**Solar bottle boat kit for schools**

**Who and why**
- Science teachers and parents want a boat that children from age 8 build in one lesson and run in the sun.
- We sell it boxed through school suppliers. Users bring their own drink bottles as floats.

**Goals**
- Electrical rating: 2 V, 0.2 W in full sun, with no battery.
- Runs with the sun as low as 35° above the horizon.
- Crosses a 2 m trough in under 20 s in full sun, in 60 mm of water.
- Pupils set the course, break the circuit and reverse the motor by hand.
- No tools, glue or soldering for the pupil.

**Must fit**
- Half-litre bottles, unaltered: 68 mm across, 205 mm long over the cap, 26.7 mm neck finish.
- Carton, without bottles: 240 x 170 x 50 mm.

**Limits**
- Built size, standing unaided on a desk: 360 x 225 x 160 mm.
- Mass with empty bottles: 170 g.
- No payload. Parts that stick out take a 4 N push from a child's hand.
- Fresh water, outdoors, 5 to 40 °C.
- Toy safety to EN 71-1.

**Volume and cost**
- 30,000 kits a year.
- Factory cost of US$5 a boxed kit, without bottles.

**Who makes it**
- A toy-kit maker with a moulding hall, toolroom, printing and packing lines. Its regular suppliers cover sheet metal, die casting, turned parts, wire forms, foam, wood, rubber goods, small motors and electronics.

The designer's answer:

**Floating on somebody else's bottles**

The first question is how many bottles. A floating cylinder has its metacentre on its own axis, so one bottle with motor and panel above it simply rolls over. Two bottles abreast cure that. I set their axes 130 mm apart, which leaves a 62 mm channel between them for the steering gear. Over the bands the boat is 200 mm wide.

Moulded clips would grip only one bottle diameter. Rubber bands forgive a few millimetres, cost almost nothing and need no tool. An 80 mm band is 160 mm round and stretches to about 220 mm over bottle and deck. The deck therefore grows a wing on each side, with two fingers 20 mm wide, parted from the body by a slot of nearly 12 mm. The band slips over the finger, and an 8 mm peg keeps it from sliding off the end.

Deck area is about 228 cm². As a solid 4.5 mm ABS plate it would weigh 108 g, too much of the 170 g. I make it a 1.6 mm skin with a 4.5 mm rim and ribs 1 mm thick underneath. The whole boat then comes to about 135 g and floats some 12 mm deep.

**Where two tenths of a watt go**

I choose a catalogue panel, 47 x 47 x 3 mm, rated 2 V and 100 mA, and a flat 300-size motor that starts on 30 mA. The motor is rated 0.4 mN m, with 0.8 mN m at peak.

A fan in air would keep everything dry. The deck's top lies 73.5 mm up, so the height limit leaves room for one of about 85 mm. At 1,820 rpm, with a thrust coefficient of 0.2, it gives 0.2 x 1.2 x 30.3² x 0.085⁴ = 0.012 N, with bare blades at finger height. A 47 mm water propeller, with a torque coefficient of 0.02, takes 0.4 mN m at about 550 rpm and pushes with 0.2 x 1,000 x 9.2² x 0.047⁴ = 0.08 N. Water wins, even though a shaft sloping 60° down turns only half of that push, 0.04 N, forward. A 60 mm propeller would slow the motor to about 300 rpm and push with only 0.2 x 1,000 x 5.1² x 0.060⁴ = 0.07 N. Gears would cost parts and friction, so the drive is direct.

A submerged motor needs a rotating seal, and I have only 0.4 mN m to spend. So the motor stays on deck, and a long shaft reaches down through a slot in the stern. The case pivots 19.5 mm above the deck, from level for the shelf to 60° down for sailing. Fully down, the blades reach about 40 mm below the waterline, and their circle stays 12 mm aft of the stern.

The shaft is 1.5 mm stainless 420 wire, 108 mm long. A 4 N push on the propeller gives 4 x 92 / 0.33 = 1,100 MPa where the shaft leaves its coupler. Soft wire would stay bent, so it is hardened to a spring temper. With the propeller on its end it whirls at roughly 3,600 rpm, well above running speed.

**Three things a child sets by hand**

Rudder, panel and motor must each stay where they are put. Thumbscrews would add parts and loosen, so each pivot is split plastic drawn 0.2 mm into what it presses on, about twice the moulding scatter.

- Motor: the shaft's 1.5 g at 72 mm and the propeller's 0.5 g at 125 mm ask for 1.7 mN m, and motor and coupler for about 0.5 more. I estimate 35 mN m of friction in each post.
- Panel: some 14 g, with its centre within 3 mm of the pivot, asks for about 0.4 mN m. I estimate 17 mN m.
- Rudder: at 0.3 m/s the wetted 4 cm² feels about 0.02 N. Its centre lies about 27 mm ahead of the stock, so the water tries to turn it further, with 0.5 mN m. I estimate 20 mN m of grip.

A panel fixed flat gets only sin 35° = 57% of a low sun. Tilting 60° each way faces a sun 30° high, provided it stands ahead or astern. With the sun abeam, the level panel still gives about 57 mA, enough to start the motor.

A stern rudder would stand in the path of the shaft, so mine goes at the bow. Its foot ends 73 mm below the deck's top, 0.5 mm short of the desk under the bands. That lets the boat stand, but only about 12 mm of the blade is in the water.

**Flat in the box**

With brackets moulded on, the deck would be 58 mm deep, over the carton's 50 mm. It would also need side slides for the pivot eyes. So the two panel brackets and two motor posts are separate. They are moulded lying flat and snap into sockets 7.5 mm deep. The bare deck is 19.5 mm deep, and the thickest loose item is the 24.4 mm motor.

A die-cut foam deck would be cheaper still, but cannot hold a snap leg or a friction pivot. At 30,000 a year moulds pay, so the structural pieces are injection moulded ABS with draft and walls mostly between 1 and 2 mm. The coupler is acetal, since it lives with a permanent press fit. The propeller is acetal too, since a child's push on a blade's tip would leave polypropylene bent. The US$5 aim rules out screws, gears and a switch, and keeps the motor and panel to stock types. Left and right brackets and posts are handed, which costs extra cavities. A web in each post's socket refuses the wrong post when its stop ledge faces inward.

**A circuit one can see**

Two upright coil springs on the deck are the terminals. Bent aside, a spring opens; let go, it pinches a bared lead. Four 1 mm leads run panel, spring, motor, spring, panel. Pulling one stops the boat, and swapping the motor's pair reverses it. They hang in loops so that both tilts are free. A 28 AWG lead bears 0.8 A against our 0.1 A.

**Building it**

We solder the leads and press the coupler on the motor, with the spindle's tail backed so that the bushes take no force. Then the child:

1. pushes the springs into the deck and the propeller on its shaft;
2. slides the motor into its case, pushes the shaft into the coupler, and clips on the lid;
3. puts a post on each case pin and snaps both into the deck;
4. tapes the panel into its tray, adds the brackets, and snaps them in;
5. pinches the leads, pushes the rudder up from below, and bands on the bottles.

For repair, the snap legs are pinched from beneath the deck.

**Check against the brief**

- 2 V, 0.2 W, no battery: met by the panel's rating.
- Sun at 35°: met for facing it ahead or astern. Abeam the motor gets 57 mA; running in the water then is to be tested.
- 2 m in 20 s: to be tested. Hull drag at 0.1 m/s is about 0.004 N against 0.04 N of forward thrust with the shaft at 60°.
- 60 mm of water: met, about 40 mm needed.
- Course, circuit and reversing by hand: provided for. Steering is to be tested, because the wetted rudder is small. That is the price of standing on a desk, and it stays open: if the boat won't turn, the blade must reach deeper and lift for the desk, which isn't in the model yet.
- No tools, glue or soldering: none is called for; the panel's tape is the only adhesive. Press fits and snaps take up to about 30 N by hand, but the propeller's hub grips the shaft over 2 mm against the coupler's 1.2 mm, and may ask for up to 30 x 2 / 1.2 = 50 N. So whether an eight-year-old finishes in one lesson is to be tested.
- Bottles: met for 68 x 205 mm; they are not altered.
- Carton: met, deck 206 x 150 mm in 240 x 170 mm, and 19.5 + 24.4 = 43.9 mm of 50 mm with the motor laid on it.
- Built size: met, 321 x 200 mm, and 138 mm high at full panel tilt.
- Standing on a desk: clear by 0.5 mm on paper, or 0.3 mm once the rudder sinks through its 0.2 mm of play; to be tested with soft bottles. If the foot touches, it must be cut shorter.
- Mass: met, about 135 g.
- 4 N push: to be tested. On a blade's tip it gives 4 x 18.6 / 1.8 = 41 MPa at 5 mm radius. Polypropylene would yield there at about 3 N, and thicker blades would cost thrust, so the propeller is acetal, which bears 65 MPa or so against these 41. Its stiffer hub may be harder for a child to push on the shaft, so that fit is to be tested, and the hub's 2 mm lands shortened if it is too tight. Pushed against a stop, the posts' forks should bear about 4.8 N. The coupler then sees up to 58 MPa of acetal's 65 or so, and the motor's 2 mm spindle 4 x 117 / 0.79 = 590 MPa, which a soft steel would not stand. All three are to be tested. Before that the coupler's 4.2 mm neck must be thickened, as acetal is weaker still at 40 °C, and the motor's maker must confirm a hardened spindle.
- Fresh water, 5 to 40 °C: to be tested, above all whether the pivots keep their grip after a hot summer. Plain ABS grows brittle in sunlight, so a UV-stabilised grade has to be specified. The motor is unsealed and relies on sitting almost 70 mm above the water.
- EN 71-1: to be tested. The edges of the deck's top and of the rudder's blade are rounded, and a blind hub covers the shaft's end.
- 30,000 a year: not shown. Moulding and stock parts suit it, but cycle times and the motor and panel makers' capacity are to be worked out.
- US$5: not costed; parts, labour and packing must be priced before moulds are ordered. Users' bottles, snap joints, direct drive and stock motor and panel serve it.

design.py (build123d, millimetres) builds the pieces and their assembly, and ends with product, the parts list, where each made piece names the folder of its shop programs. Its other words: bodies: what moves as one, the first standing still; joins: how the copies of a body hold; joints: a tree, each at 0 in the pose drawn; holds_by: the pair that keeps a setting, or hand, or load; lifted: off the floor for this move; stops: copies that meet at the end of a range; cables: drawn only; order: each copy with the way it comes from, and how far; show: about six seconds of the product at work; in_place: wound, tied or threaded where it sits; yearly: how many are made in a year; spec: the ratings, loads, sizes and flows of such a product; drives: what moves each axis. Part 1 of 2:

FILE: design.py
"""A moulded deck on two water bottles, with a tilting panel, a tilting motor and a bow rudder."""
from math import acos, atan2, cos, degrees, hypot, pi, radians, sin, sqrt, tan

from build123d import *


# x runs across, y aft; the left side is +x.
DRAFT, FINE_DRAFT = 1, 0.5
EDGE_R = 0.4
ROOT_R = 0.4  # inside corners
LEAD_IN = 0.3
PLAY = 0.2  # on the diameter of a moulded pivot, and behind a barb
END_PLAY = 0.1
BARB, BARB_H = 0.4, 1.5  # snap legs
LEG_T, LEG_SLIT = 1.1, 1

# Each hand-set pivot holds by friction: pin or eye is slit, and its two halves are drawn into what they press on
PINCH = 0.2  # on the diameter, twice what the moulds scatter
CATCH = 0.25  # by which a barb stands out from a split pin

# Bottle, cap and band
BOTTLE_D = 68
BOTTLE_L = 205  # over the cap
BOTTLE_WALL = 0.2
BOTTLE_Y = -116.5  # top of the cap; both bottles lie abreast
NECK_D, NECK_BORE, NECK_PITCH = 26.7, 21.7, 3  # 26.7 mm water-bottle finish
NECK_ROOT_D = 25
NECK_RING_D, NECK_RING_AT, NECK_RING_T = 31, 12.4, 1.2
SHOULDER = [(12.5, 16), (19.5, 22), (27.5, 34), (34, 56)]  # radius, distance from the cap's top
WAIST_FROM, WAIST_TO, WAIST_D = 110, 152, 63
GROOVES = [59, 70, 90, 102, 163, 174, 185]
WAIST_GROOVES = [124, 139]
GROOVE_W, GROOVE_DEEP = 4, 1.1
HEEL_R = 13
PUNT_D, PUNT_DEEP = 36, 6
FLUTES, FLUTE_D, FLUTE_DEEP = 8, 7, 2
SCALLOP_D, SCALLOP_L, SCALLOP_DEEP, SCALLOP_SLOPE = 16, 40, 1, 26  # round the shoulder
CAP_D, CAP_H, CAP_TOP = 29.5, 12, 1
CAP_BAND_H = 3  # tamper band
CAP_EDGE_R = 1.2
CAP_RIBS, CAP_RIB_W, CAP_RIB_H = 60, 0.6, 0.25
CAP_DISH_D, CAP_DISH_DEEP = 24, 0.3
BAND_W, BAND_T = 1.8, 1.1
BAND_BITE = 0.1  # the stretched band flattens on what it holds

# Deck; its origin lies in the top face, between the four pegs
DECK_W = 86.5
DECK_EDGE = 4.5
DECK_WALL = 1.6
DECK_EDGE_R = 0.6
BOW_Y = -69  # centre of the half-round bow
STERN_Y, STERN_R = 94, 5
STERN_SLOT_W = 19
STERN_SLOT_Y = 70.5  # its fore end clears the lowered coupler
WING_L = 62
FINGER_X, FINGER_W, FINGER_L = 65, 20, 124
NOOK_R = 1
PEG_Y, PEG_D, PEG_H = 46.5, 8, 10.5
PEG_WALL = 1.4
RIB_T, RIB_H = 1, 2.4
CROSS_RIBS = [-62, -24, 20, 45]
LONG_RIB_X = 21
SADDLE_Y, SADDLE_W, SADDLE_T, SADDLE_DEEP = 38, 17.4, 1.1, 1
SOCKET_WALL, SOCKET_DEEP, BUTTRESS_PITCH = 1.2, 7.5, 6
SOCKET_PLAY, SOCKET_RIB_W, SOCKET_RIB_TIGHT = 0.3, 0.4, 0.05  # across a tongue
TONGUE_DEEP = SOCKET_DEEP + PLAY + BARB_H
COLLAR_D, COLLAR_H, COLLAR_SLIT = 8.5, 4, 1.3
RUDDER_BOSS_D, RUDDER_BOSS_DEEP = 9.6, 9
RUDDER_WEB_L = 16  # each way from the boss's axis
BOTTLE_Z = BOTTLE_D / 2 + BAND_T - BAND_BITE
DECK_Z = BOTTLE_Z + BOTTLE_D / 2 + DECK_EDGE
BAND_Y = PEG_Y - PEG_D / 2 - BAND_W / 2 - ROOT_R

# Rudder; its origin lies on the stock's axis, level with the deck's top
RUDDER_Y = -86
RUDDER_T, RUDDER_DEEP = 2, 73
RUDDER_TOP = (-17.5, 19.5)  # leading and trailing edge
RUDDER_KNEE = (-42, -29)
RUDDER_FOOT = (-44.5, -13)
RUDDER_KNEE_R, RUDDER_FOOT_R = 12, 3.5
STOCK_D = 6.1  # in the deck's boss
STOCK_NECK_D = 5.7  # in the collar
STOCK_NECK_Z = 1
STOCK_SPLIT_W = 1.3
STOCK_SPLIT_L = 7  # as deep as the deck's plate
STOCK_HEAD_H, STOCK_HEAD_SLOPE = 1.2, 28
STOCK_FLANGE_D, STOCK_FLANGE_T = 9, 1.5
STOCK_ROOT_L = 11
RUDDER_SWING = 83  # the blade meets a bottle

# Panel brackets; their origin lies on the deck, in the middle of the web
BRACKET_X = 28.7
BRACKET_W, BRACKET_WEB, BRACKET_RIM, POCKET_R = 5.2, 2.4, 1.3, 0.5
FOOT_FORE, FOOT_AFT, FOOT_TIP = -37, 35, 0.9
FORE_SWEEP_R, FORE_SWEEP_ANGLE, AFT_SWEEP_R = 18, 106, 41
EYE_Y, EYE_Z = -21, 43
EYE_D, EYE_CUP_D, EYE_PROUD = 12.4, 9.6, 0.6
EYE_BORE, EYE_MOUTH_D, EYE_MOUTH_DEEP, EYE_SLEEVE_D = 5, 5.9, 1, 7.4
EYE_CUP_SUNK = 0.4  # the cup's floor, into the web
DIMPLE_Y, DIMPLE_Z, DIMPLE_D, DIMPLE_DEEP = -10, 17, 1.5, 0.3
BRACKET_TONGUE_Y, BRACKET_TONGUE_L = 1, 19
TONGUE_POCKETS = 3
POCKET_PITCH = (BRACKET_TONGUE_L - 2 * (LEG_T + LEG_SLIT) - BRACKET_RIM) / TONGUE_POCKETS

# Panel tray; its origin lies on the pivot
PANEL_TILT = 24.5
PANEL_SWING = 60  # each way from level
TRAY_W, TRAY_L, TRAY_T, TRAY_R = 49.4, 50.2, 1.6, 1.5
TRAY_TOP = -2.9
LUG_X, LUG_W, LUG_H = 15, 6.5, 2.2
EAR_L, EAR_T = 12, 1.5
TRAY_BOSS_D = 6.5
TRAY_PIN_SPLIT, TRAY_HEAD_SLOPE = 2.8, 28
SPLIT_ROOT = 0.4  # the split's depth in the ear
STOP_KEY_W, STOP_GAP = TRAY_PIN_SPLIT, 0.25
JOURNAL_Y, JOURNAL_L = 3.4, 0.8  # inner face and length of the pads beside each pin
LEAD_HOLE_D = 7
TRAY_RIB_Y, TRAY_RIB_H = 4, 1.6
EAR_X = BRACKET_X - BRACKET_W / 2 - EYE_PROUD - 0.2  # outer face
STOP_KEY_X = BRACKET_X - BRACKET_WEB / 2 + EYE_CUP_SUNK - STOP_GAP  # end face
STOP_KEY_TOP = -EYE_BORE / 2 - PLAY
SLEEVE_X = EAR_X + JOURNAL_L + STOP_GAP  # end face of the bracket's sleeve and stops
TRAY_PIN_X = BRACKET_X + BRACKET_WEB / 2  # end face
TRAY_CATCH_X = TRAY_PIN_X - EYE_MOUTH_DEEP + END_PLAY

# Solar panel, four cells in series: 2 V, 100 mA
PANEL_W, PANEL_BOARD_T, PANEL_T = 47, 0.8, 3
PANEL_GAP, PANEL_CORNER_R = 0.4, 0.5
RESIN_INSET, RESIN_SLOPE, RESIN_R = 0.3, 30, 3
CELLS, CELLS_W, CELLS_L, CELL_GAP, CELL_T = 4, 40, 33, 0.2, 0.2
COLLECTORS, COLLECTOR_W, COLLECTOR_L = 16, 0.2, 39
PAD_X, PAD_Y, PAD_D, PAD_T = 8, 11, 4, 0.1
TAPE_W, TAPE_L, TAPE_T = 40, 18, 0.4
TAPE_Y = -5

# Motor posts; their origin lies on the deck, in the inner face
PIVOT_Y, PIVOT_Z = 63, 19.5
POST_X, POST_T = 15.2, 3.2
POST_ROOT, POST_TOP_R = 20.5, 3.8
POST_TONGUE_L = 17
POST_KEY_Y, POST_KEY_W, POST_KEY_TOP = 4.2, 1.2, -2.5
CASE_PIN_D, FORK_GAP = 4.4, 2
FORK_SLIT_W, FORK_SLIT_L = 1, 6  # below the pivot
FORK_LAND_Z = 1.4  # above the pivot
GUSSET_L, GUSSET_H, GUSSET_T, GUSSET_TOE = 6, 11.5, 2, 1
LEDGE_T, LEDGE_L, LEDGE_FORE, LEDGE_NOSE = 1.6, 5.5, -5, 2
LEDGE_DROP = 3.5  # below the pivot
MOTOR_DIP = 60

# Motor case; z runs aft along the shaft, from above the pivot; -y is up
SHAFT_RISE = 2  # above the pivot
CASE_D, CASE_FORE, CASE_AFT = 28.8, -7.8, 8.2  # over the lid
CASE_FLOOR = 1.4  # at the aft end
CASE_BORE = 25.4
LID_T = 1.5
CASE_MOUTH = CASE_FORE + LID_T
CLIP_W, CLIP_TOP, CLIP_T, CLIP_END = 9, 16.1, 1.4, 8.9  # the lid's two clips
CLIP_BEND_R = 1.2
HOOK, HOOK_L = 0.9, 1.6
CLIP_CATCH = CLIP_END - HOOK_L
BED_TOP = CLIP_TOP - CLIP_T - PLAY  # of the flats under the clips
CHEEK_W = 9
CHEEK_X = POST_X - END_PLAY
CASE_PIN_X = POST_X + POST_T
NOTCH_ANGLE, NOTCH_W, NOTCH_L = -44, 5.4, 3.7
CRUSH_RIBS, CRUSH_RIB_TIGHT, CRUSH_RIB_PLAY = 3, 0.05, 0.1
CRUSH_RIB_W, CRUSH_RIB_CREST, CRUSH_RIB_L, CRUSH_RIB_GUIDE_L = 1.6, 0.3, 2.2, 10.5
DOWEL_L, DOWEL_TIP_D = 2, 1
SPIGOT_Y, SPIGOT_W = 5.5, 1.3
LID_KEY_W, LID_KEY_L = 2, 2

# Size 300 solar motor; its origin lies in the can's front face
CAN_D, CAN_L, CAN_T, CAN_EDGE_R = 24.4, 12.3, 0.8, 0.9
BOSS_D, BOSS_H = 6, 1.2
MOUNT_PCD, MOUNT_D = 17, 1.6  # two M2 holes at their core size
SPINDLE_D, SPINDLE_L, SPINDLE_TAIL = 2, 10.5, 0.4
BUSH_D, BUSH_L, BUSH_PLAY = 5, 1.6, 0.04
MAGNET_T, MAGNET_L, MAGNET_ARC = 2.2, 7, 150
CORE_D, CORE_L, CORE_Z = 17.8, 3.4, -4.5
CORE_HUB_D, TOOTH_W, SHOE_T, SHOE_GAP = 5, 2.4, 1.2, 1.8
COIL_FROM, COIL_TO, COIL_T = 3, 6.8, 1.4
COMMUTATOR_D, COMMUTATOR_Z, COMMUTATOR_L = 3.6, -11, 2.6
SEGMENT_T, SEGMENT_GAP = 0.3, 0.45
COMMUTATOR_FLANGE_D, COMMUTATOR_FLANGE_T = 5.6, 0.5
BRUSH_W, BRUSH_T, BRUSH_Z = 1.2, 0.15, -10.3
END_CAP_L, END_CAP_T = 3.2, 1
SPACER_D, WASHER_D, WASHER_T = 3.2, 4.4, 0.2
BRUSH_Y = (COMMUTATOR_D + BRUSH_T) / 2
CAN_BORE = CAN_D - 2 * CAN_T
TAG_X, TAG_BLOCK_W = 12, 4.8
WASHER_Z = BOSS_H - BUSH_L - END_PLAY - WASHER_T
MOTOR_Z = CASE_AFT - CASE_FLOOR

# Coupler, shaft and propeller
COUPLER_D, COUPLER_L = 4.2, 22
COUPLER_HUB_D, COUPLER_HUB_L, COUPLER_CONE_L = 5.6, 9, 2  # behind the case
COUPLER_GRIP, COUPLER_WEB, COUPLER_VENT_D = 7, 1, 1
COUPLER_LAND_L, HUB_LAND_L, LAND_W = 1.2, 2, 0.2
SPINDLE_TIGHT, SHAFT_TIGHT, SHAFT_PLAY = 0.05, 0.04, 0.1  # on the diameter
SHAFT_D, SHAFT_L, SHAFT_CHAMFER = 1.5, 108, 0.2
KNURL_L = 4  # at both ends of the shaft
PROPELLER_PITCH, PROPELLER_ANGLE = 24, 70
HUB_D, HUB_L, HUB_NOSE_R = 3.8, 5.6, 1.2
HUB_GRIP = 4.4
BLADE = [  # radius, width seen along the shaft, thickness of the edges
    (1, 2.6, 2.3), (5, 4.3, 1.5), (10, 6.5, 1), (15, 8, 0.75), (19, 7.8, 0.7), (21.5, 6.9, 0.7), (23, 5.6, 0.7), (23.6, 4, 0.7)]
BLADE_CROWN, BLADE_ROOT_ANGLE = 0.35, 32
COUPLER_Z = MOTOR_Z + SPINDLE_L - COUPLER_GRIP
SHAFT_Z = COUPLER_Z + COUPLER_GRIP + COUPLER_WEB
PROPELLER_Z = SHAFT_Z + SHAFT_L - HUB_GRIP + HUB_L / 2

# Spring terminals and leads
SPRING_X, SPRING_Y = 10.5, 32
SPRING_D, SPRING_WIRE = 5.5, 0.6
SPRING_TENSION = 2  # newtons that press its close-wound turns together
SPRING_FOOT_D, SPRING_STEPS, SPRING_STEP_TURNS = 4.9, 6, 1.5  # the foot's cone wedges in the deck
SPRING_FOOT_L = SPRING_STEPS * SPRING_STEP_TURNS * SPRING_WIRE
SPRING_COILS = [  # turns and outside diameter, from the foot up
    *((SPRING_STEP_TURNS, SPRING_FOOT_D + k * (SPRING_D - SPRING_FOOT_D) / SPRING_STEPS) for k in range(SPRING_STEPS)),
    (9.5, SPRING_D), (3.5, 5.3), (3.5, 5), (3, 4.7)]
SPRING_SEAT = SPRING_FOOT_L + SPRING_WIRE / 2  # its foot's depth below the deck's top
SPRING_BOSS_D, SPRING_BOSS_DEEP, SPRING_TIGHT = 7.6, 6.5, 0.1
LEAD_D = 1  # 28 AWG
LEAD_DROP = 12  # the panel's leads hang clear of the tray

LOW = (Align.CENTER, Align.CENTER, Align.MIN)
HIGH = (Align.CENTER, Align.CENTER, Align.MAX)
SIDES = (1, -1)


def polar(r, angle, centre=(0, 0)):
    return centre[0] + r * cos(radians(angle)), centre[1] + r * sin(radians(angle))


def turned(points):
    """A solid of revolution about z, from (radius, z) corners."""
    with BuildPart() as solid:
        with BuildSketch(Plane.XZ):
            with BuildLine():
                Polyline(*points, close=True)
            make_face()
        revolve(axis=Axis.Z)
    return solid.part


def deck_outline():
    with BuildSketch() as outline:
        with Locations((0, BOW_Y)):
            Circle(DECK_W / 2)
            Rectangle(DECK_W, STERN_Y - BOW_Y, align=(Align.CENTER, Align.MIN))
        Rectangle(2 * FINGER_X, WING_L)
        with Locations((FINGER_X, 0), (-FINGER_X, 0)):
            SlotOverall(FINGER_L, FINGER_W, rotation=90)
        with Locations((0, STERN_SLOT_Y)):
            Rectangle(STERN_SLOT_W, STERN_Y, align=(Align.CENTER, Align.MIN), mode=Mode.SUBTRACT)
        fillet(outline.vertices().group_by(Axis.Y)[-1], STERN_R)
        fillet([v for v in outline.vertices() if abs(v.Y - STERN_SLOT_Y) < 0.01], 2 * NOOK_R)
        fillet([v for v in outline.vertices() if abs(abs(v.Y) - WING_L / 2) < 0.01 and abs(v.X) < FINGER_X], NOOK_R)
    return outline.sketch


# x, y, thickness and length of the tongues of brackets and posts
TONGUES = [(s * BRACKET_X, BRACKET_TONGUE_Y, BRACKET_W, BRACKET_TONGUE_L) for s in SIDES]
TONGUES += [(s * (POST_X + POST_T / 2), PIVOT_Y, POST_T, POST_TONGUE_L) for s in SIDES]


def barb(face, catch):
    """Corners of a barb on a leg's outer face: the catch, a land, and the lead-in down to the tip."""
    return (face, catch), (face + BARB, catch), (face + BARB, catch - LEAD_IN), (face - LEAD_IN, catch - BARB_H)


def tongue_outline(length):
    # The legs at its ends snap under the deck's socket, and are pinched from below to free it
    with BuildSketch() as outline:
        with BuildLine():
            Polyline((0, BRACKET_RIM), (length / 2, BRACKET_RIM), *barb(length / 2, -SOCKET_DEEP - PLAY), (0, -TONGUE_DEEP), close=True)
        make_face()
        with Locations((length / 2 - LEG_T - LEG_SLIT / 2, -TONGUE_DEEP)):
            SlotOverall(2 * TONGUE_DEEP, LEG_SLIT, rotation=90, mode=Mode.SUBTRACT)
        mirror(about=Plane.YZ)
    return outline.sketch


def rudder_bore():
    # The boss guides the solid stock, and the collar closes in to grip its neck
    guide, grip = (STOCK_D + PLAY) / 2, STOCK_NECK_D / 2 - PINCH
    mouth = guide + RUDDER_BOSS_DEEP * tan(radians(FINE_DRAFT))
    with BuildPart() as bore:
        add(turned([(0, COLLAR_H), (grip, COLLAR_H), (guide, 0),
                    (mouth, LEAD_IN - RUDDER_BOSS_DEEP), (mouth + LEAD_IN, -RUDDER_BOSS_DEEP), (0, -RUDDER_BOSS_DEEP)]))
        with BuildSketch():  # the two jaws, drawn closed in on the neck
            for side, mode in zip(SIDES, (Mode.ADD, Mode.INTERSECT)):
                with Locations((0, side * PINCH / 2)):
                    Circle(STOCK_NECK_D / 2, mode=mode)
        extrude(amount=COLLAR_H)
    return bore.part


def spring_socket():
    # A self-locking cone, a little smaller than the terminal's foot, which sinks in until it is tight
    top = (SPRING_D - SPRING_TIGHT) / 2
    slope = (SPRING_D - SPRING_FOOT_D) / 2 / SPRING_FOOT_L
    return turned([(0, 0), (top + LEAD_IN, 0), (top - LEAD_IN * slope, -LEAD_IN), (top - SPRING_BOSS_DEEP * slope, -SPRING_BOSS_DEEP), (0, -SPRING_BOSS_DEEP)])


def make_deck():
    outline, bore, socket = deck_outline(), rudder_bore(), spring_socket()
    underside = Plane.XY.offset(-DECK_WALL)
    pegs = [(x * FINGER_X, y * PEG_Y) for x in SIDES for y in SIDES]
    springs = [(s * SPRING_X, SPRING_Y) for s in SIDES]
    buttresses = [(x, y + s * BUTTRESS_PITCH / 2) for x, y, *_ in TONGUES for s in SIDES]
    with BuildPart() as deck:
        with BuildSketch(Plane.XY.offset(-DECK_EDGE)):
            add(outline)
        extrude(amount=DECK_EDGE, taper=DRAFT)
        fillet(deck.edges().group_by(Axis.Z)[-1], DECK_EDGE_R)
        with BuildSketch(Plane.XY.offset(-DECK_EDGE)):  # hollow underside
            add(outline)
            offset(amount=-DECK_WALL)
        extrude(amount=DECK_EDGE - DECK_WALL, taper=DRAFT, mode=Mode.SUBTRACT)
        fillet([e for e in deck.edges() if abs(e.center().Z + DECK_WALL) < 0.01], ROOT_R)

        # Ribs
        ribs = [(0, y, (2 * FINGER_X + FINGER_W if abs(y) < WING_L / 2 else DECK_W) - DECK_WALL, RIB_T) for y in sorted({*CROSS_RIBS, *(y for _, y in buttresses)})]
        bow = BOW_Y - sqrt((DECK_W / 2 - DECK_WALL / 2) ** 2 - LONG_RIB_X**2)
        stern = STERN_Y - DECK_WALL / 2
        ribs += [(s * LONG_RIB_X, (bow + stern) / 2, RIB_T, stern - bow) for s in SIDES]
        ribs += [(s * (DECK_W - DECK_WALL) / 2, 0, RIB_T, WING_L + DECK_WALL) for s in SIDES]
        ribs += [(s * FINGER_X, 0, RIB_T, 2 * PEG_Y - PEG_D) for s in SIDES]
        stem = BOW_Y - (DECK_W - DECK_WALL) / 2
        ribs += [(0, RUDDER_Y, 2 * LONG_RIB_X, RIB_T), (0, (stem + CROSS_RIBS[0]) / 2, RIB_T, CROSS_RIBS[0] - stem)]
        with BuildSketch(underside):
            for x, y, across, along in ribs:
                with Locations((x, y)):
                    Rectangle(across, along)
        extrude(amount=-RIB_H, taper=FINE_DRAFT)

        # A shallow saddle under each finger beds the bottle
        with BuildSketch(underside):
            with GridLocations(2 * FINGER_X, 2 * SADDLE_Y, 2, 2):
                Rectangle(SADDLE_W, SADDLE_T)
        extrude(amount=DECK_WALL - DECK_EDGE - SADDLE_DEEP, taper=FINE_DRAFT)
        with Locations([(x * FINGER_X, y * SADDLE_Y, BOTTLE_Z - DECK_Z) for x in SIDES for y in SIDES]):
            Cylinder(BOTTLE_D / 2, 2 * RIB_T, rotation=(90, 0, 0), mode=Mode.SUBTRACT)

        # Band pegs; they are cored from below
        with BuildSketch():
            with Locations(pegs):
                Circle(PEG_D / 2)
        extrude(amount=PEG_H, taper=DRAFT)
        fillet(deck.edges().group_by(Axis.Z)[-1], DECK_EDGE_R)
        fillet([e for e in deck.edges().filter_by(GeomType.CIRCLE) if abs(e.radius - PEG_D / 2) < 0.01 and abs(e.center().Z) < 0.01], ROOT_R)
        with BuildSketch(underside):
            with Locations(pegs):
                Circle(PEG_D / 2 - PEG_WALL)
        extrude(amount=PEG_H + DECK_WALL - PEG_WALL, taper=DRAFT, mode=Mode.SUBTRACT)

        # Buttressed sockets: the tongues have play in them, and two sharp crush ribs on each flank take it up
        with BuildSketch(underside):
            for x, y, across, along in TONGUES:
                with Locations((x, y)):
                    RectangleRounded(across + SOCKET_PLAY + 2 * SOCKET_WALL, along + 2 * SOCKET_WALL, SOCKET_WALL)
        extrude(amount=DECK_WALL - SOCKET_DEEP, taper=FINE_DRAFT)
        with BuildSketch(underside):
            for x, y in buttresses:
                with Locations((x, y)):
                    Rectangle(2 * abs(abs(x) - LONG_RIB_X), RIB_T)
        extrude(amount=DECK_WALL - SOCKET_DEEP, taper=FINE_DRAFT)
        with BuildSketch():
            for x, y, across, along in TONGUES:
                with Locations((x, y)):
                    Rectangle(across + SOCKET_PLAY, along)
                    with GridLocations(across - SOCKET_RIB_TIGHT + 2 * SOCKET_RIB_W, POCKET_PITCH, 2, 2):
                        RegularPolygon(SOCKET_RIB_W, 4, mode=Mode.SUBTRACT)
        extrude(amount=-SOCKET_DEEP, mode=Mode.SUBTRACT)
        with BuildSketch():
            for x, y, across, along in TONGUES:
                with Locations((x, y)):
                    Rectangle(across + 2 * LEAD_IN, along + 2 * LEAD_IN)
        extrude(amount=-2 * LEAD_IN, taper=45, mode=Mode.SUBTRACT)
        with BuildSketch(Plane.XY.offset(POST_KEY_TOP)):
            with Locations([(s * (POST_X + POST_T / 2), PIVOT_Y + POST_KEY_Y) for s in SIDES]):
                Rectangle(POST_T + SOCKET_WALL, POST_KEY_W)
        extrude(amount=-SOCKET_DEEP - POST_KEY_TOP)

        # Sockets of the spring terminals
        with BuildSketch(underside):
            with Locations(springs):
                Circle(SPRING_BOSS_D / 2)
        extrude(amount=DECK_WALL - SPRING_BOSS_DEEP, taper=3 * DRAFT)
        with Locations(springs):
            add(socket, mode=Mode.SUBTRACT)

        # Rudder bearing: a slit collar above, a boss below
        with BuildSketch():
            with Locations((0, RUDDER_Y)):
                Circle(COLLAR_D / 2)
        extrude(amount=COLLAR_H, taper=2 * DRAFT)
        fillet([e for e in deck.edges() if abs(e.center().Z - COLLAR_H) < 0.01 and e.center().Y < BOW_Y], DECK_EDGE_R)
        with BuildSketch(underside):
            with Locations((0, RUDDER_Y)):
                Circle(RUDDER_BOSS_D / 2)
        extrude(amount=DECK_WALL - RUDDER_BOSS_DEEP, taper=DRAFT)
        for turn in (0, 90):  # four webs brace the boss against knocks on the blade
            for z, length in ((-DECK_WALL - RIB_H, 2 * RUDDER_WEB_L), (LEAD_IN - RUDDER_BOSS_DEEP, RUDDER_BOSS_D)):
                with BuildSketch(Plane.XY.offset(z)):
                    with Locations((0, RUDDER_Y)):
                        Rectangle(length, RIB_T + 2 * (z + DECK_WALL) * tan(radians(FINE_DRAFT)), rotation=turn)
            loft()
        with Locations((0, RUDDER_Y)):
            add(bore, mode=Mode.SUBTRACT)
            Box(2 * COLLAR_D, COLLAR_SLIT, 2 * COLLAR_H, align=LOW, mode=Mode.SUBTRACT)
    return deck.part


def make_rudder():
    top = -RUDDER_BOSS_DEEP - END_PLAY
    head, stock, neck = COLLAR_H + PLAY, STOCK_D / 2, STOCK_NECK_D / 2
    with BuildPart() as rudder:
        with BuildSketch(Plane.YZ) as blade:
            with BuildLine():
                Polyline((RUDDER_TOP[0], top), RUDDER_KNEE, (RUDDER_FOOT[0], -RUDDER_DEEP), (RUDDER_FOOT[1], -RUDDER_DEEP), (RUDDER_TOP[1], top), close=True)
            make_face()
            knee = blade.vertices().sort_by_distance(RUDDER_KNEE)[0]
            others = [v for v in blade.vertices() if v != knee]
            fillet(knee, RUDDER_KNEE_R)
            fillet([blade.vertices().sort_by_distance(v)[0] for v in others], RUDDER_FOOT_R)
        extrude(amount=RUDDER_T / 2, both=True)
        fillet(rudder.faces().filter_by(Axis.X).edges(), RUDDER_T / 3)
        with Locations((0, 0, top)):  # shoulder under the deck's boss, and a root that leads into the blade
            Cone(RUDDER_T / 3, STOCK_D / 2, STOCK_ROOT_L, align=HIGH)
            Cylinder(STOCK_FLANGE_D / 2, STOCK_FLANGE_T, align=HIGH)
        # The stock is solid all through the deck's boss; only above it, in the plate and the collar, is it split
        add(turned([(0, top), (stock, top), (stock, 0), (neck, STOCK_NECK_Z), (neck, head), (0, head)]))
        with BuildSketch(Plane.XY.offset(head)):  # barbs fore and aft, with their lead-in
            SlotOverall(STOCK_NECK_D + 2 * CATCH, STOCK_NECK_D, rotation=90)
        extrude(amount=STOCK_HEAD_H, taper=STOCK_HEAD_SLOPE)
        with BuildSketch(Plane.YZ):
            with Locations((0, head + STOCK_HEAD_H)):
                SlotOverall(2 * STOCK_SPLIT_L, STOCK_SPLIT_W, rotation=90)
        extrude(amount=STOCK_D, both=True, mode=Mode.SUBTRACT)
    return rudder.part


def bracket_outline():
    eye = (EYE_Y, EYE_Z)
    fore, aft = (FOOT_FORE, FOOT_TIP + FORE_SWEEP_R), (FOOT_AFT, FOOT_TIP + AFT_SWEEP_R)
    fore_end = polar(FORE_SWEEP_R, FORE_SWEEP_ANGLE - 90, fore)
    span = hypot(aft[0] - eye[0], aft[1] - eye[1])
    tangent = degrees(atan2(aft[1] - eye[1], aft[0] - eye[0]) + acos((EYE_D / 2 + AFT_SWEEP_R) / span))
    neck = polar((EYE_Z - fore_end[1]) / sin(radians(FORE_SWEEP_ANGLE)) - EYE_D / 4, FORE_SWEEP_ANGLE, fore_end)
    with BuildSketch() as outline:
        with BuildLine():
            Polyline((FOOT_AFT, FOOT_TIP), (FOOT_AFT, 0), (FOOT_FORE, 0), (FOOT_FORE, FOOT_TIP))
            RadiusArc((FOOT_FORE, FOOT_TIP), fore_end, -FORE_SWEEP_R)
            Polyline(fore_end, neck, polar(EYE_D / 2, tangent, eye), polar(AFT_SWEEP_R, tangent + 180, aft))
            RadiusArc(polar(AFT_SWEEP_R, tangent + 180, aft), (FOOT_AFT, FOOT_TIP), -AFT_SWEEP_R)
        make_face()
        with Locations(eye):
            Circle(EYE_D / 2)
    return outline.sketch


def make_left_bracket():
    outline, tongue = bracket_outline(), tongue_outline(BRACKET_TONGUE_L)
    eye, web = (EYE_Y, EYE_Z), BRACKET_WEB / 2
    grip, guide, mouth, rim = EYE_BORE / 2, (EYE_BORE + PINCH + END_PLAY) / 2, EYE_MOUTH_D / 2, -BRACKET_W / 2 - EYE_PROUD
    catch, floor, sleeve = web - EYE_MOUTH_DEEP, EYE_CUP_SUNK - web, SLEEVE_X - BRACKET_X
    with BuildSketch() as panel:
        add(outline)
        offset(amount=-BRACKET_RIM)
        fillet(panel.vertices().group_by(Axis.Y)[0], POCKET_R)
        with Locations((BRACKET_TONGUE_Y, BRACKET_RIM - TONGUE_DEEP)):  # the tongue is cored between ribs
            with GridLocations(POCKET_PITCH, 0, TONGUE_POCKETS, 1):
                RectangleRounded(POCKET_PITCH - BRACKET_RIM, TONGUE_DEEP - BRACKET_RIM, POCKET_R, align=(Align.CENTER, Align.MIN))
    with BuildPart() as bracket:
        with BuildSketch(Plane.YZ):
            add(outline)
        extrude(amount=BRACKET_W / 2, both=True, taper=FINE_DRAFT)
        with BuildSketch(Plane.YZ):
            with Locations((BRACKET_TONGUE_Y, 0)):
                add(tongue)
        extrude(amount=BRACKET_W / 2, both=True)
        chamfer(bracket.edges().filter_by(Axis.Y).group_by(Axis.Z)[0].sort_by(SortBy.LENGTH)[-2:], LEAD_IN)
        for side in SIDES:
            with BuildSketch(Plane.YZ.offset(side * web)):
                add(panel.sketch)
            extrude(amount=side * BRACKET_W, taper=-DRAFT, mode=Mode.SUBTRACT)
        fillet([e for e in bracket.edges() if abs(abs(e.center().X) - web) < 0.001 and e.bounding_box().size.X < 0.001], ROOT_R)

        # On the inner side the eye is a cup, with a sleeve over the tray's pin; its mouth is left plain for the tray's journal pads
        with BuildSketch(Plane.YZ.offset(-web)):
            with Locations(eye):
                Circle(EYE_D / 2 - 0.05)
        extrude(amount=web + rim, taper=DRAFT)
        with BuildSketch(Plane.YZ.offset(floor)):
            with Locations(eye):
                Circle(EYE_CUP_D / 2)
        extrude(amount=-BRACKET_W, taper=-DRAFT, mode=Mode.SUBTRACT)
        with BuildSketch(Plane.YZ.offset(floor)):
            with Locations(eye):
                Circle(EYE_SLEEVE_D / 2)
                Rectangle(EYE_D, EYE_D, align=(Align.CENTER, Align.MIN), mode=Mode.INTERSECT)
            for side in SIDES:  # the sleeve ends in two stops for the tray's key
                with Locations(Location(eye, side * PANEL_SWING - 90)):
                    with Locations((0, side * (STOP_KEY_W + BRACKET_RIM) / 2)):
                        Rectangle(EYE_CUP_D / 2, BRACKET_RIM, align=(Align.MIN, Align.CENTER))
        extrude(amount=sleeve - floor)
        with Locations(Plane.YZ * Location(eye)):  # the bore closes in on the pin, whose barbs lie sunk in the outer mouth
            add(turned([(0, sleeve), (guide + LEAD_IN, sleeve), (guide, sleeve + LEAD_IN), (grip, catch - EYE_MOUTH_DEEP), (grip, catch), (mouth, catch), (mouth, web), (0, web)]), mode=Mode.SUBTRACT)
        with Locations(Plane.YZ.offset(web) * Location((DIMPLE_Y, DIMPLE_Z))):
            Cone(DIMPLE_D / 2 - DIMPLE_DEEP, DIMPLE_D / 2, DIMPLE_DEEP, align=HIGH, mode=Mode.SUBTRACT)
    return bracket.part


def make_right_bracket():
    left = make_left_bracket()
    with BuildPart() as bracket:
        mirror(left, about=Plane.YZ)
    return bracket.part


def make_tray():
    floor = TRAY_TOP - TRAY_T
    lug = (TRAY_L - PANEL_W) / 2 - PANEL_GAP
    lean, boss = floor * tan(radians(DRAFT)), TRAY_BOSS_D / 2
    back, cone = EAR_X - EAR_T, 0.1
    with BuildPart() as ear:
        with BuildSketch(Plane.XY.offset(floor)):
            with Locations((EAR_X + lean, 0)):
                Rectangle(EAR_T, EAR_L, align=(Align.MAX, Align.CENTER))
        with BuildSketch():
            with Locations((EAR_X, 0)):
                Rectangle(EAR_T, EAR_L + 2 * lean, align=(Align.MAX, Align.CENTER))
        loft()
        with BuildSketch():  # the boss's faces are coned for draft
            with BuildLine():
                Polyline((back + cone / 2, 0), (back + cone, boss), (EAR_X - cone, boss), (EAR_X - cone / 2, 0), close=True)
            make_face()
        revolve(axis=Axis.X)
        with BuildSketch(Plane.YZ.offset(EAR_X - EAR_T / 2)):  # the pin's halves stand wider than the eye
            SlotOverall(EYE_BORE + PINCH, EYE_BORE)
        extrude(amount=TRAY_CATCH_X - EAR_X + EAR_T / 2)
        with BuildSketch(Plane.YZ.offset(TRAY_CATCH_X)):  # barbs fore and aft, with their lead-in
            SlotOverall(EYE_BORE + PINCH + 2 * CATCH, EYE_BORE)
        extrude(amount=TRAY_PIN_X - TRAY_CATCH_X, taper=TRAY_HEAD_SLOPE)
        with BuildSketch(Plane.XY.offset(STOP_KEY_TOP)):  # the split makes two prongs, which press outward in the eye
            with Locations((EAR_X - SPLIT_ROOT, 0)):
                RectangleRounded(EAR_L, TRAY_PIN_SPLIT, ROOT_R, align=(Align.MIN, Align.CENTER))
        extrude(amount=TRAY_BOSS_D, taper=-FINE_DRAFT, mode=Mode.SUBTRACT)
        with BuildSketch(Plane.YZ.offset(EAR_X - EAR_T / 2)):  # stop key under the split
            Circle(-floor)
            with Locations((0, STOP_KEY_TOP)):
                Rectangle(STOP_KEY_W, EYE_CUP_D, align=(Align.CENTER, Align.MAX), mode=Mode.INTERSECT)
        extrude(amount=STOP_KEY_X - EAR_X + EAR_T / 2)
        with BuildSketch(Plane.YZ.offset(EAR_X - EAR_T / 2)):  # two journal pads run in the bracket's cup, and spare the prongs when the key meets a stop
            Circle((EYE_CUP_D - PLAY) / 2)
            Rectangle(EYE_CUP_D, -STOP_KEY_TOP, align=(Align.CENTER, Align.MAX), mode=Mode.INTERSECT)
            Rectangle(2 * JOURNAL_Y, EYE_CUP_D, mode=Mode.SUBTRACT)
        extrude(amount=JOURNAL_L + EAR_T / 2)
    with BuildPart() as tray:
        with BuildSketch(Plane.XY.offset(floor)):
            RectangleRounded(TRAY_W, TRAY_L, TRAY_R)
        extrude(amount=TRAY_T)
        with BuildSketch(Plane.XY.offset(TRAY_TOP)):
            with GridLocations(2 * LUG_X, TRAY_L - lug, 2, 2):
                Rectangle(LUG_W, lug)
        extrude(amount=LUG_H, taper=2 * DRAFT)
        chamfer(tray.edges().group_by(Axis.Z)[-1], LEAD_IN)
        with BuildSketch(Plane.XY.offset(floor)):  # two ribs from ear to ear
            with GridLocations(0, 2 * TRAY_RIB_Y, 1, 2):
                Rectangle(TRAY_W - 2 * EAR_T, RIB_T)
        extrude(amount=-TRAY_RIB_H, taper=DRAFT)
        fillet([e for e in tray.edges(Select.LAST) if abs(e.center().Z - floor) < 0.01 and abs(e.center().Y) < 2 * TRAY_RIB_Y], ROOT_R)
        with BuildSketch(Plane.XY.offset(floor)):  # room for the solder pads and their leads
            with Locations((PAD_X, PAD_Y), (-PAD_X, PAD_Y)):
                Circle(LEAD_HOLE_D / 2)
        extrude(amount=TRAY_T, taper=-DRAFT, mode=Mode.SUBTRACT)
        with PolarLocations(0, 2):
            add(ear.part)
    return tray.part


def post_eye():
    """A fork: the tips of its two jaws spring on the case's pin and hold it down in the cradle. The pin goes in from the side."""
    pivot = Plane.YZ * Location((0, PIVOT_Z))
    with BuildPart() as eye:
        with BuildSketch(pivot):
            Circle(CASE_PIN_D / 2)
            with Locations((0, FORK_LAND_Z)):
                Rectangle(CASE_PIN_D, CASE_PIN_D, align=(Align.CENTER, Align.MIN), mode=Mode.SUBTRACT)
            Circle((CASE_PIN_D - PINCH) / 2)
            Rectangle(FORK_GAP, 2 * POST_TOP_R, align=(Align.CENTER, Align.MIN))
            SlotOverall(2 * FORK_SLIT_L, FORK_SLIT_W, rotation=90)
        extrude(amount=POST_T)
        with Locations(pivot):
            Cone(CASE_PIN_D / 2 + LEAD_IN, CASE_PIN_D / 2 - LEAD_IN, 2 * LEAD_IN, align=LOW)
    return eye.part


def make_left_post():
    pivot = (0, PIVOT_Z)
    lean = degrees(atan2(-PIVOT_Z, POST_ROOT / 2) + acos(POST_TOP_R / hypot(PIVOT_Z, POST_ROOT / 2)))
    tongue, eye = tongue_outline(POST_TONGUE_L), post_eye()
    # The case's cheek lies on the ledge with the shaft level, and against its slope with the shaft down
    corner = (-LEDGE_DROP * tan(radians(MOTOR_DIP / 2)), PIVOT_Z - LEDGE_DROP)
    foot = polar(LEDGE_L, -MOTOR_DIP, corner)
    with BuildPart() as post:
        with BuildSketch(Plane.YZ):
            with BuildLine():
                Polyline(polar(POST_TOP_R, 180 - lean, pivot), (-POST_ROOT / 2, 0), (POST_ROOT / 2, 0), polar(POST_TOP_R, lean, pivot))
                ThreePointArc(polar(POST_TOP_R, lean, pivot), polar(POST_TOP_R, 90, pivot), polar(POST_TOP_R, 180 - lean, pivot))
            make_face()
        extrude(amount=POST_T, taper=DRAFT, dir=(1, 0, 0))
        fillet([e for e in post.faces().sort_by(Axis.X)[-1].edges() if e.center().Z > 1], EDGE_R)
        with BuildSketch(Plane.YZ):
            add(tongue)
        extrude(amount=POST_T, dir=(1, 0, 0))
        chamfer(post.edges().filter_by(Axis.Y).group_by(Axis.Z)[0].sort_by(SortBy.LENGTH)[-2:], LEAD_IN)
        with BuildSketch(Plane.YZ):  # gusset
            Rectangle(GUSSET_T, GUSSET_H, align=(Align.CENTER, Align.MIN))
        with BuildSketch(Plane.YZ.offset(-GUSSET_L)):
            with Locations((0, GUSSET_L * tan(radians(FINE_DRAFT)))):
                Rectangle(GUSSET_T - 2 * GUSSET_L * tan(radians(DRAFT)), GUSSET_TOE, align=(Align.CENTER, Align.MIN))
        loft()
        with BuildSketch(Plane.YZ):  # stop ledge
            with BuildLine():
                Polyline(corner, (LEDGE_FORE, corner[1]), (LEDGE_FORE, corner[1] - LEDGE_NOSE), (-foot[0] - GUSSET_T / 2, foot[1]), foot, close=True)
            make_face()
        extrude(amount=LEDGE_T, dir=(-1, 0, 0))
        add(eye, mode=Mode.SUBTRACT)
        with BuildSketch(Plane.YZ):  # slot for the web in its own socket
            with Locations((POST_KEY_Y, -TONGUE_DEEP)):
                SlotOverall(2 * (TONGUE_DEEP + POST_KEY_TOP + POST_KEY_W), POST_KEY_W + PLAY, rotation=90)
        extrude(amount=POST_T, dir=(1, 0, 0), mode=Mode.SUBTRACT)
    return post.part


def make_right_post():
    left = make_left_post()
    with BuildPart() as post:
        mirror(left, about=Plane.YZ)
    return post.part


def case_room():
    # The bore, open towards the bow
    with BuildPart() as room:
        with BuildSketch(Plane.XY.offset(CASE_MOUTH)):
            Circle(CASE_BORE / 2)
        extrude(amount=MOTOR_Z - CASE_MOUTH, taper=DRAFT)
        fillet(room.edges().group_by(Axis.Z)[-1], ROOT_R)
    return room.part


def make_case():
    room = case_room()
    with BuildSketch() as outline:
        Circle(CASE_D / 2)
        Rectangle(CLIP_W, 2 * BED_TOP)
    with BuildSketch() as cheeks:
        with Locations((0, SHAFT_RISE + LEDGE_DROP)):
            Rectangle(2 * CHEEK_X, CHEEK_W, align=(Align.CENTER, Align.MAX))
    # The can slides and turns between the ribs until it drops on the dowels; only then do their short lands grip it
    with BuildPart() as rib:
        grip, guide, wall = (CAN_D - CRUSH_RIB_TIGHT) / 2, (CAN_D + CRUSH_RIB_PLAY) / 2, CASE_BORE / 2 + ROOT_R
        land, end = MOTOR_Z - CRUSH_RIB_L, MOTOR_Z - CRUSH_RIB_GUIDE_L
        with BuildSketch(Plane.XZ):
            with BuildLine():
                Polyline((wall, MOTOR_Z), (grip, MOTOR_Z), (grip, land), (guide, land - LEAD_IN), (guide, end), (wall, end - LID_T), close=True)
            make_face()
        extrude(amount=CRUSH_RIB_W / 2, both=True)
        with BuildSketch(Plane.XY.offset(MOTOR_Z)):
            with BuildLine():
                Polyline((grip, CRUSH_RIB_CREST / 2), (grip, -CRUSH_RIB_CREST / 2), (wall, -CRUSH_RIB_W / 2), (wall, CRUSH_RIB_W / 2), close=True)
            make_face()
        extrude(amount=MOTOR_Z - CASE_MOUTH, dir=(0, 0, -1), mode=Mode.INTERSECT)
    with BuildPart() as case:
        for end in (CASE_MOUTH, CASE_AFT):
            extrude(outline.sketch, amount=end, taper=DRAFT)
        fillet(case.edges().group_by(Axis.Z)[-1], EDGE_R)
        for end in (CASE_MOUTH, CASE_AFT):
            extrude(cheeks.sketch, amount=end, taper=FINE_DRAFT)
        with BuildSketch(Plane.XY.offset(CLIP_CATCH - END_PLAY)):  # a step at the end of each flat takes the lid's hook
            with GridLocations(0, 2 * BED_TOP, 1, 2):
                Rectangle(CLIP_W + 2 * PLAY, 2 * HOOK)
        extrude(amount=HOOK_L, taper=-DRAFT, mode=Mode.SUBTRACT)
        add(room, mode=Mode.SUBTRACT)
        add(turned([(0, CASE_MOUTH), (CASE_BORE / 2 + LEAD_IN, CASE_MOUTH), (CASE_BORE / 2 - LEAD_IN, CASE_MOUTH + 2 * LEAD_IN), (0, CASE_MOUTH + 2 * LEAD_IN)]), mode=Mode.SUBTRACT)
        with PolarLocations(0, CRUSH_RIBS, NOTCH_ANGLE + 180):
            add(rib.part)
        with Locations((0, 0, MOTOR_Z)):  # a pilot for the motor's boss, and two dowels for its mounting holes
            add(turned([(0, 0), ((BOSS_D + PLAY) / 2 + LEAD_IN, 0), ((BOSS_D + PLAY) / 2, LEAD_IN), ((BOSS_D + PLAY) / 2, CASE_FLOOR), (0, CASE_FLOOR)]), mode=Mode.SUBTRACT)
            with PolarLocations(MOUNT_PCD / 2, 2, NOTCH_ANGLE):
                Cone(DOWEL_TIP_D / 2, (MOUNT_D - END_PLAY) / 2, DOWEL_L, align=HIGH)
        with BuildSketch(Plane.XY.offset(CASE_MOUTH + NOTCH_L)):  # the leads' notch is open to the mouth
            with PolarLocations(CASE_D / 2, 1, NOTCH_ANGLE):
                Rectangle(NOTCH_W, NOTCH_W)
        extrude(amount=-NOTCH_L, taper=-DRAFT, mode=Mode.SUBTRACT)
        with BuildSketch(Plane.XY.offset(CASE_MOUTH + LID_KEY_L + PLAY)):  # slot for the lid's key
            with Locations((0, CASE_D / 2)):
                Rectangle(LID_KEY_W + PLAY, NOTCH_W)
        extrude(amount=-LID_KEY_L - PLAY, taper=-DRAFT, mode=Mode.SUBTRACT)
        for side in SIDES:  # pins, right through the posts
            with BuildSketch(Plane.YZ.offset(side * (CHEEK_X - 1))):
                with Locations((SHAFT_RISE, 0)):
                    Circle(CASE_PIN_D / 2)
            extrude(amount=side * (CASE_PIN_X - CHEEK_X + 1))
        ends = case.edges().group_by(Axis.X)
        chamfer(ends[0] + ends[-1], LEAD_IN)
    return case.part


def make_lid():
    """The case's fore face, with two clips that hook over its aft end. Its origin lies in the case's mouth, and it is drafted along x."""
    rim = CASE_D / 2 + CASE_MOUTH * tan(radians(DRAFT))
    under, catch, tip = CLIP_TOP - CLIP_T, CLIP_CATCH - CASE_MOUTH, CLIP_END - CASE_MOUTH
    spigot, pilot = MOTOR_Z - CAN_L - END_PLAY - CASE_MOUTH, (CASE_BORE - PLAY) / 2
    spread = degrees(NOTCH_W / CASE_D)
    corner = polar(rim, NOTCH_ANGLE - spread)[0], polar(rim, NOTCH_ANGLE + spread)[1]
    with BuildPart() as ribs:  # they centre it in the bore and back the motor
        with BuildSketch(Plane.YZ):
            with Locations((SPIGOT_Y, spigot), (-SPIGOT_Y, spigot)):
                Rectangle(SPIGOT_W, LID_T, align=(Align.CENTER, Align.MAX))
        extrude(amount=pilot, both=True, taper=FINE_DRAFT)
        with Locations((0, 0, spigot)):
            with GridLocations(0, SPIGOT_Y + CASE_D / 2, 1, 2):
                Box(SPIGOT_W, CASE_D / 2 - SPIGOT_Y, LID_T, align=HIGH)
        Cylinder(pilot, 2 * LID_T, mode=Mode.INTERSECT)
    with BuildPart() as lid:
        with BuildSketch(Plane.YZ) as side:
            with BuildLine():
                Polyline((0, -LID_T), (CLIP_TOP, -LID_T), (CLIP_TOP, tip), (under, tip), (under - HOOK, catch + LEAD_IN), (under - HOOK, catch), (under, catch), (under, 0), (0, 0), close=True)
            make_face()
            fillet(side.vertices().sort_by_distance((CLIP_TOP, -LID_T))[0], CLIP_BEND_R)
            fillet(side.vertices().sort_by_distance((CLIP_TOP, tip))[0], EDGE_R)
            fillet(side.vertices().sort_by_distance((under, 0))[0], PLAY)
            mirror(about=Plane.YZ)
        extrude(amount=CASE_D / 2, both=True, taper=FINE_DRAFT)
        with BuildSketch():
            Circle(rim)
            Rectangle(CLIP_W, 2 * CASE_D)
            with Locations(corner):  # the leads' notch
                RectangleRounded(CASE_D, CASE_D, NOOK_R, align=(Align.MIN, Align.MAX), mode=Mode.SUBTRACT)
        extrude(amount=2 * tip, both=True, mode=Mode.INTERSECT)
        add(ribs.part)
        with BuildSketch(Plane.XY.offset(-LID_T / 2)):  # a key under the lower clip lets it on one way only
            with Locations((0, (CASE_BORE / 2 - PLAY + under + CLIP_T / 2) / 2)):
                Rectangle(LID_KEY_W, under + CLIP_T / 2 - CASE_BORE / 2 + PLAY)
        extrude(amount=LID_KEY_L + LID_T / 2)
    return lid.part


def shaft_socket(depth, land_l):
    """A bore for the long shaft, rising from its floor at z = 0. It guides with play, and only three short lands grip, so that a thumb pushes the shaft home."""
    guide = (SHAFT_D + SHAFT_PLAY) / 2
    with BuildPart() as socket:
        add(turned([(0, 0), (guide, 0), (guide, depth - LEAD_IN), (guide + LEAD_IN, depth), (0, depth)]))
        with BuildSketch():
            with PolarLocations(guide, 3, 60):
                Rectangle(LAND_W, LAND_W)
            Circle((SHAFT_D - SHAFT_TIGHT) / 2, mode=Mode.SUBTRACT)
        extrude(amount=land_l, mode=Mode.SUBTRACT)
    return socket.part


def make_coupler():
    motor, vent = (SPINDLE_D - SPINDLE_TIGHT) / 2, COUPLER_VENT_D / 2
    hub, nose, slope = COUPLER_HUB_D / 2, COUPLER_HUB_L + COUPLER_CONE_L, tan(radians(DRAFT))
    seat = COUPLER_GRIP + COUPLER_WEB
    socket = shaft_socket(COUPLER_L - seat, COUPLER_LAND_L)
    with BuildPart() as coupler:
        add(turned([(0, 0), (hub - COUPLER_GRIP * slope, 0), (hub, COUPLER_GRIP), (hub - (COUPLER_HUB_L - COUPLER_GRIP) * slope, COUPLER_HUB_L),
                    (COUPLER_D / 2, nose), (COUPLER_D / 2 - (COUPLER_L - nose) * slope, COUPLER_L), (0, COUPLER_L)]))
        ends = coupler.edges().filter_by(GeomType.CIRCLE).group_by(Axis.Z)
        fillet(ends[0] + ends[-1], EDGE_R)
        # Bores for the motor's 2 mm spindle and the long shaft, which both stop on a vented web
        add(turned([(0, 0), (motor + LEAD_IN, 0), (motor, LEAD_IN), (motor, COUPLER_GRIP), (vent, COUPLER_GRIP), (vent, seat), (0, seat)]), mode=Mode.SUBTRACT)
        with Locations((0, 0, seat)):
            add(socket, mode=Mode.SUBTRACT)
    return coupler.part


def make_shaft():
    # Spring-tempered. Its knurled ends bite into coupler and propeller, and are drawn plain
    with BuildPart() as shaft:
        Cylinder(SHAFT_D / 2, SHAFT_L, align=LOW)
        chamfer(shaft.edges().filter_by(GeomType.CIRCLE), SHAFT_CHAMFER)
    return shaft.part


def blade_slope(radius):
    """Rise of a right-handed blade across its width."""
    return tan(min(atan2(PROPELLER_PITCH, 2 * pi * radius), radians(BLADE_ROOT_ANGLE)))

def make_propeller():
    socket = shaft_socket(HUB_GRIP, HUB_LAND_L)
    with BuildPart() as blade:
        for radius, width, edge in BLADE:
            half, rise = width / 2, width / 2 * blade_slope(radius)
            with BuildSketch(Plane.YZ.offset(radius)):
                with BuildLine():
                    Polyline((-half, -rise - edge / 2), (-half, -rise + edge / 2), (half, rise + edge / 2), (half, rise - edge / 2))
                    ThreePointArc((half, rise - edge / 2), (0, -edge / 2 - BLADE_CROWN), (-half, -rise - edge / 2))
                make_face()
        loft()
    with BuildPart() as propeller:
        end = HUB_D / 2 - 0.1
        add(turned([(0, -HUB_L / 2), (end, -HUB_L / 2), (HUB_D / 2, -HUB_L / 5), (HUB_D / 2, HUB_L / 5), (end, HUB_L / 2), (0, HUB_L / 2)]))
        ends = propeller.edges().filter_by(GeomType.CIRCLE).group_by(Axis.Z)
        fillet(ends[-1], HUB_NOSE_R)
        with PolarLocations(0, 2):
            add(blade.part)
        with Locations(Location((0, 0, HUB_GRIP - HUB_L / 2), (180, 0, 0))):
            add(socket, mode=Mode.SUBTRACT)
    return propeller.part


def make_spring():
    """Close wound, turn on turn. Bent aside it opens for a lead, and let go it pinches it."""
    with BuildPart() as spring:
        with BuildLine() as coil:
            here, side = Vector((SPRING_FOOT_D - SPRING_WIRE) / 2, 0, SPRING_WIRE / 2), 1
            for turns, outside in SPRING_COILS:
                radius = (outside - SPRING_WIRE) / 2
                half_turn = Helix(SPRING_WIRE, SPRING_WIRE / 2, radius, mode=Mode.PRIVATE)
                for _ in range(round(2 * turns)):
                    add(Location(here - (side * radius, 0, 0), (0, 0, 90 - 90 * side)) * half_turn)
                    here, side = here + (-2 * side * radius, 0, SPRING_WIRE / 2), -side
        path = coil.wire()
        with BuildSketch(Plane(path @ 0, z_dir=path % 0)):
            Circle(SPRING_WIRE / 2 - 0.005)  # the turns touch, and are drawn a hair apart
        sweep(path=path, is_frenet=True)
    return spring.part


# Bought: the solar panel, with its origin in the back of its board. Its cells lie under clear resin, and are drawn flush with it


def cell_outline():
    with BuildSketch() as cells:
        pitch = (CELLS_L + CELL_GAP) / CELLS
        with GridLocations(0, pitch, 1, CELLS):
            Rectangle(CELLS_W, pitch - CELL_GAP)
    return cells.sketch


def make_panel():
    with BuildPart() as panel:
        with BuildSketch():
            RectangleRounded(PANEL_W, PANEL_W, PANEL_CORNER_R)
        extrude(amount=PANEL_BOARD_T)
        with BuildSketch(Plane.XY.offset(PANEL_BOARD_T)):  # the resin's pillow
            Rectangle(PANEL_W - 2 * RESIN_INSET, PANEL_W - 2 * RESIN_INSET)
        extrude(amount=PANEL_T - PANEL_BOARD_T, taper=RESIN_SLOPE)
        fillet(panel.edges().group_by(Axis.Z)[-1], RESIN_R)
        with BuildSketch(Plane.XY.offset(PANEL_T)):
            Rectangle(CELLS_W, CELLS_L)
        extrude(amount=-CELL_T, mode=Mode.SUBTRACT)
    return panel.part


def collector_outline():
    with BuildSketch() as lines:
        with GridLocations(0, CELLS_L / COLLECTORS, 1, COLLECTORS):
            Rectangle(COLLECTOR_L, COLLECTOR_W)
    return lines.sketch


def make_cells():
    with BuildPart() as cells:
        with BuildSketch(Plane.XY.offset(PANEL_T)):
            add(cell_outline())
        extrude(amount=-CELL_T)
        with BuildSketch(Plane.XY.offset(PANEL_T)):
            add(collector_outline())
        extrude(amount=-CELL_T / 2, mode=Mode.SUBTRACT)
    return cells.part


def make_collectors():
    with BuildPart() as lines:
        with BuildSketch(Plane.XY.offset(PANEL_T)):
            add(collector_outline())
        extrude(amount=-CELL_T / 2)
    return lines.part


def make_pad():
    with BuildPart() as pad:
        Cylinder(PAD_D / 2, PAD_T, align=HIGH)
    return pad.part


def make_tape():
    with BuildPart() as tape:
        Box(TAPE_W, TAPE_L, TAPE_T, align=LOW)
    return tape.part


# Bought: the motor, with its two solder tags in the end cap's rim at +x


def make_can():
    with BuildPart() as can:
        Cylinder(CAN_D / 2, CAN_L, align=HIGH)
        fillet(can.edges().group_by(Axis.Z)[-1], CAN_EDGE_R)
        Cylinder(BOSS_D / 2, BOSS_H, align=LOW)
        with Locations((0, 0, -CAN_T)):
            Cylinder(CAN_BORE / 2, CAN_L, align=HIGH, mode=Mode.SUBTRACT)
        Cylinder(BUSH_D / 2, CAN_L, mode=Mode.SUBTRACT)
        with PolarLocations(MOUNT_PCD / 2, 2):
            Cylinder(MOUNT_D / 2, CAN_T, align=HIGH, mode=Mode.SUBTRACT)
        with Locations((CAN_D / 2, 0, -CAN_L)):  # notch for the tags
            Box(4 * CAN_T, TAG_BLOCK_W, END_CAP_L, align=LOW, mode=Mode.SUBTRACT)
    return can.part


def make_bush():
    with BuildPart() as bush:
        Cylinder(BUSH_D / 2, BUSH_L, align=HIGH)
        Cylinder((SPINDLE_D + BUSH_PLAY) / 2, BUSH_L, align=HIGH, mode=Mode.SUBTRACT)
    return bush.part


def make_magnet():
    with BuildPart() as magnet:
        with BuildSketch(Plane.XZ):
            with Locations(((CAN_BORE - MAGNET_T) / 2, CORE_Z)):
                Rectangle(MAGNET_T, MAGNET_L)
        revolve(axis=Axis.Z, revolution_arc=MAGNET_ARC)
    return magnet.part


def make_brush():
    """A bronze leaf that lies on the commutator and ends in a solder tag."""
    with BuildPart() as brush:
        with Locations((-COMMUTATOR_D / 2, 0, 0)):
            Box(COMMUTATOR_D / 2 + TAG_X, BRUSH_T, BRUSH_W, align=(Align.MIN, Align.CENTER, Align.CENTER))
    return brush.part


def make_end_cap():
    with BuildPart() as cap:
        with Locations((0, 0, -CAN_L)):
            Cylinder(CAN_BORE / 2, END_CAP_L, align=LOW)
        with Locations((0, 0, END_CAP_T - CAN_L)):
            Cylinder(CAN_BORE / 2 - END_CAP_T, END_CAP_L, align=LOW, mode=Mode.SUBTRACT)
        with Locations((CAN_BORE / 2, 0, -CAN_L)):  # block that carries the brushes
            Box(CAN_BORE / 6, TAG_BLOCK_W, END_CAP_L, align=(Align.MAX, Align.CENTER, Align.MIN))
        with Locations((0, 0, END_CAP_T - CAN_L)):
            Cylinder(BUSH_D / 2 + END_CAP_T, BUSH_L, align=HIGH)
            Cylinder(BUSH_D / 2, BUSH_L, align=HIGH, mode=Mode.SUBTRACT)
        with Locations((CAN_BORE / 2, BRUSH_Y, BRUSH_Z), (CAN_BORE / 2, -BRUSH_Y, BRUSH_Z)):
            Box(CAN_BORE / 2, BRUSH_T, BRUSH_W, mode=Mode.SUBTRACT)
    return cap.part


def make_spindle():
    # Its end is knurled as sold, and is drawn plain
    with BuildPart() as spindle:
        with Locations((0, 0, SPINDLE_L)):
            Cylinder(SPINDLE_D / 2, SPINDLE_L + CAN_L + SPINDLE_TAIL, align=HIGH)
        chamfer(spindle.edges().filter_by(GeomType.CIRCLE), SHAFT_CHAMFER)
    return spindle.part


def make_core():
    with BuildPart() as core:
        with BuildSketch(Plane.XY.offset(CORE_Z)):
            Circle(CORE_D / 2)
            Circle(CORE_D / 2 - SHOE_T, mode=Mode.SUBTRACT)
            with PolarLocations(CORE_D / 2, 3, 60):
                Rectangle(4 * SHOE_T, SHOE_GAP, mode=Mode.SUBTRACT)
            with PolarLocations(0, 3):
                Rectangle((CORE_D - SHOE_T) / 2, TOOTH_W, align=(Align.MIN, Align.CENTER))
            Circle(CORE_HUB_D / 2)
            Circle(SPINDLE_D / 2, mode=Mode.SUBTRACT)
        extrude(amount=CORE_L / 2, both=True)
    return core.part


def make_coil():
    with BuildPart() as coil:
        with BuildSketch(Plane.YZ.offset(COIL_FROM)):
            with Locations((0, CORE_Z)):
                RectangleRounded(TOOTH_W + 2 * COIL_T, CORE_L + 2 * COIL_T, COIL_T)
                Rectangle(TOOTH_W, CORE_L, mode=Mode.SUBTRACT)
        extrude(amount=COIL_TO - COIL_FROM)
    return coil.part


def make_commutator_hub():
    bore, sleeve, top = SPINDLE_D / 2, COMMUTATOR_D / 2 - SEGMENT_T, COMMUTATOR_Z + COMMUTATOR_L
    flange, low, core = COMMUTATOR_FLANGE_D / 2, END_CAP_T - CAN_L + END_PLAY, CORE_Z - CORE_L / 2
    with BuildPart() as hub:
        add(turned([(bore, low), (sleeve, low), (sleeve, top), (flange, top), (flange, top + COMMUTATOR_FLANGE_T), (sleeve, top + COMMUTATOR_FLANGE_T), (sleeve, core), (bore, core)]))
    return hub.part


def make_segment():
    with BuildPart() as segment:
        with BuildSketch(Plane.XZ):
            with Locations((COMMUTATOR_D / 2, COMMUTATOR_Z)):
                Rectangle(SEGMENT_T, COMMUTATOR_L, align=(Align.MAX, Align.MIN))
        revolve(axis=Axis.Z, revolution_arc=120 - degrees(2 * SEGMENT_GAP / COMMUTATOR_D))
    return segment.part


def make_spacer():
    with BuildPart() as spacer:
        with BuildSketch(Plane.XY.offset(WASHER_Z)):
            Circle(SPACER_D / 2)
            Circle(SPINDLE_D / 2, mode=Mode.SUBTRACT)
        extrude(amount=CORE_Z + CORE_L / 2 - WASHER_Z)
    return spacer.part


def make_washer():
    with BuildPart() as washer:
        with BuildSketch(Plane.XY.offset(WASHER_Z)):
            Circle(WASHER_D / 2)
            Circle(SPINDLE_D / 2, mode=Mode.SUBTRACT)
        extrude(amount=WASHER_T)
    return washer.part
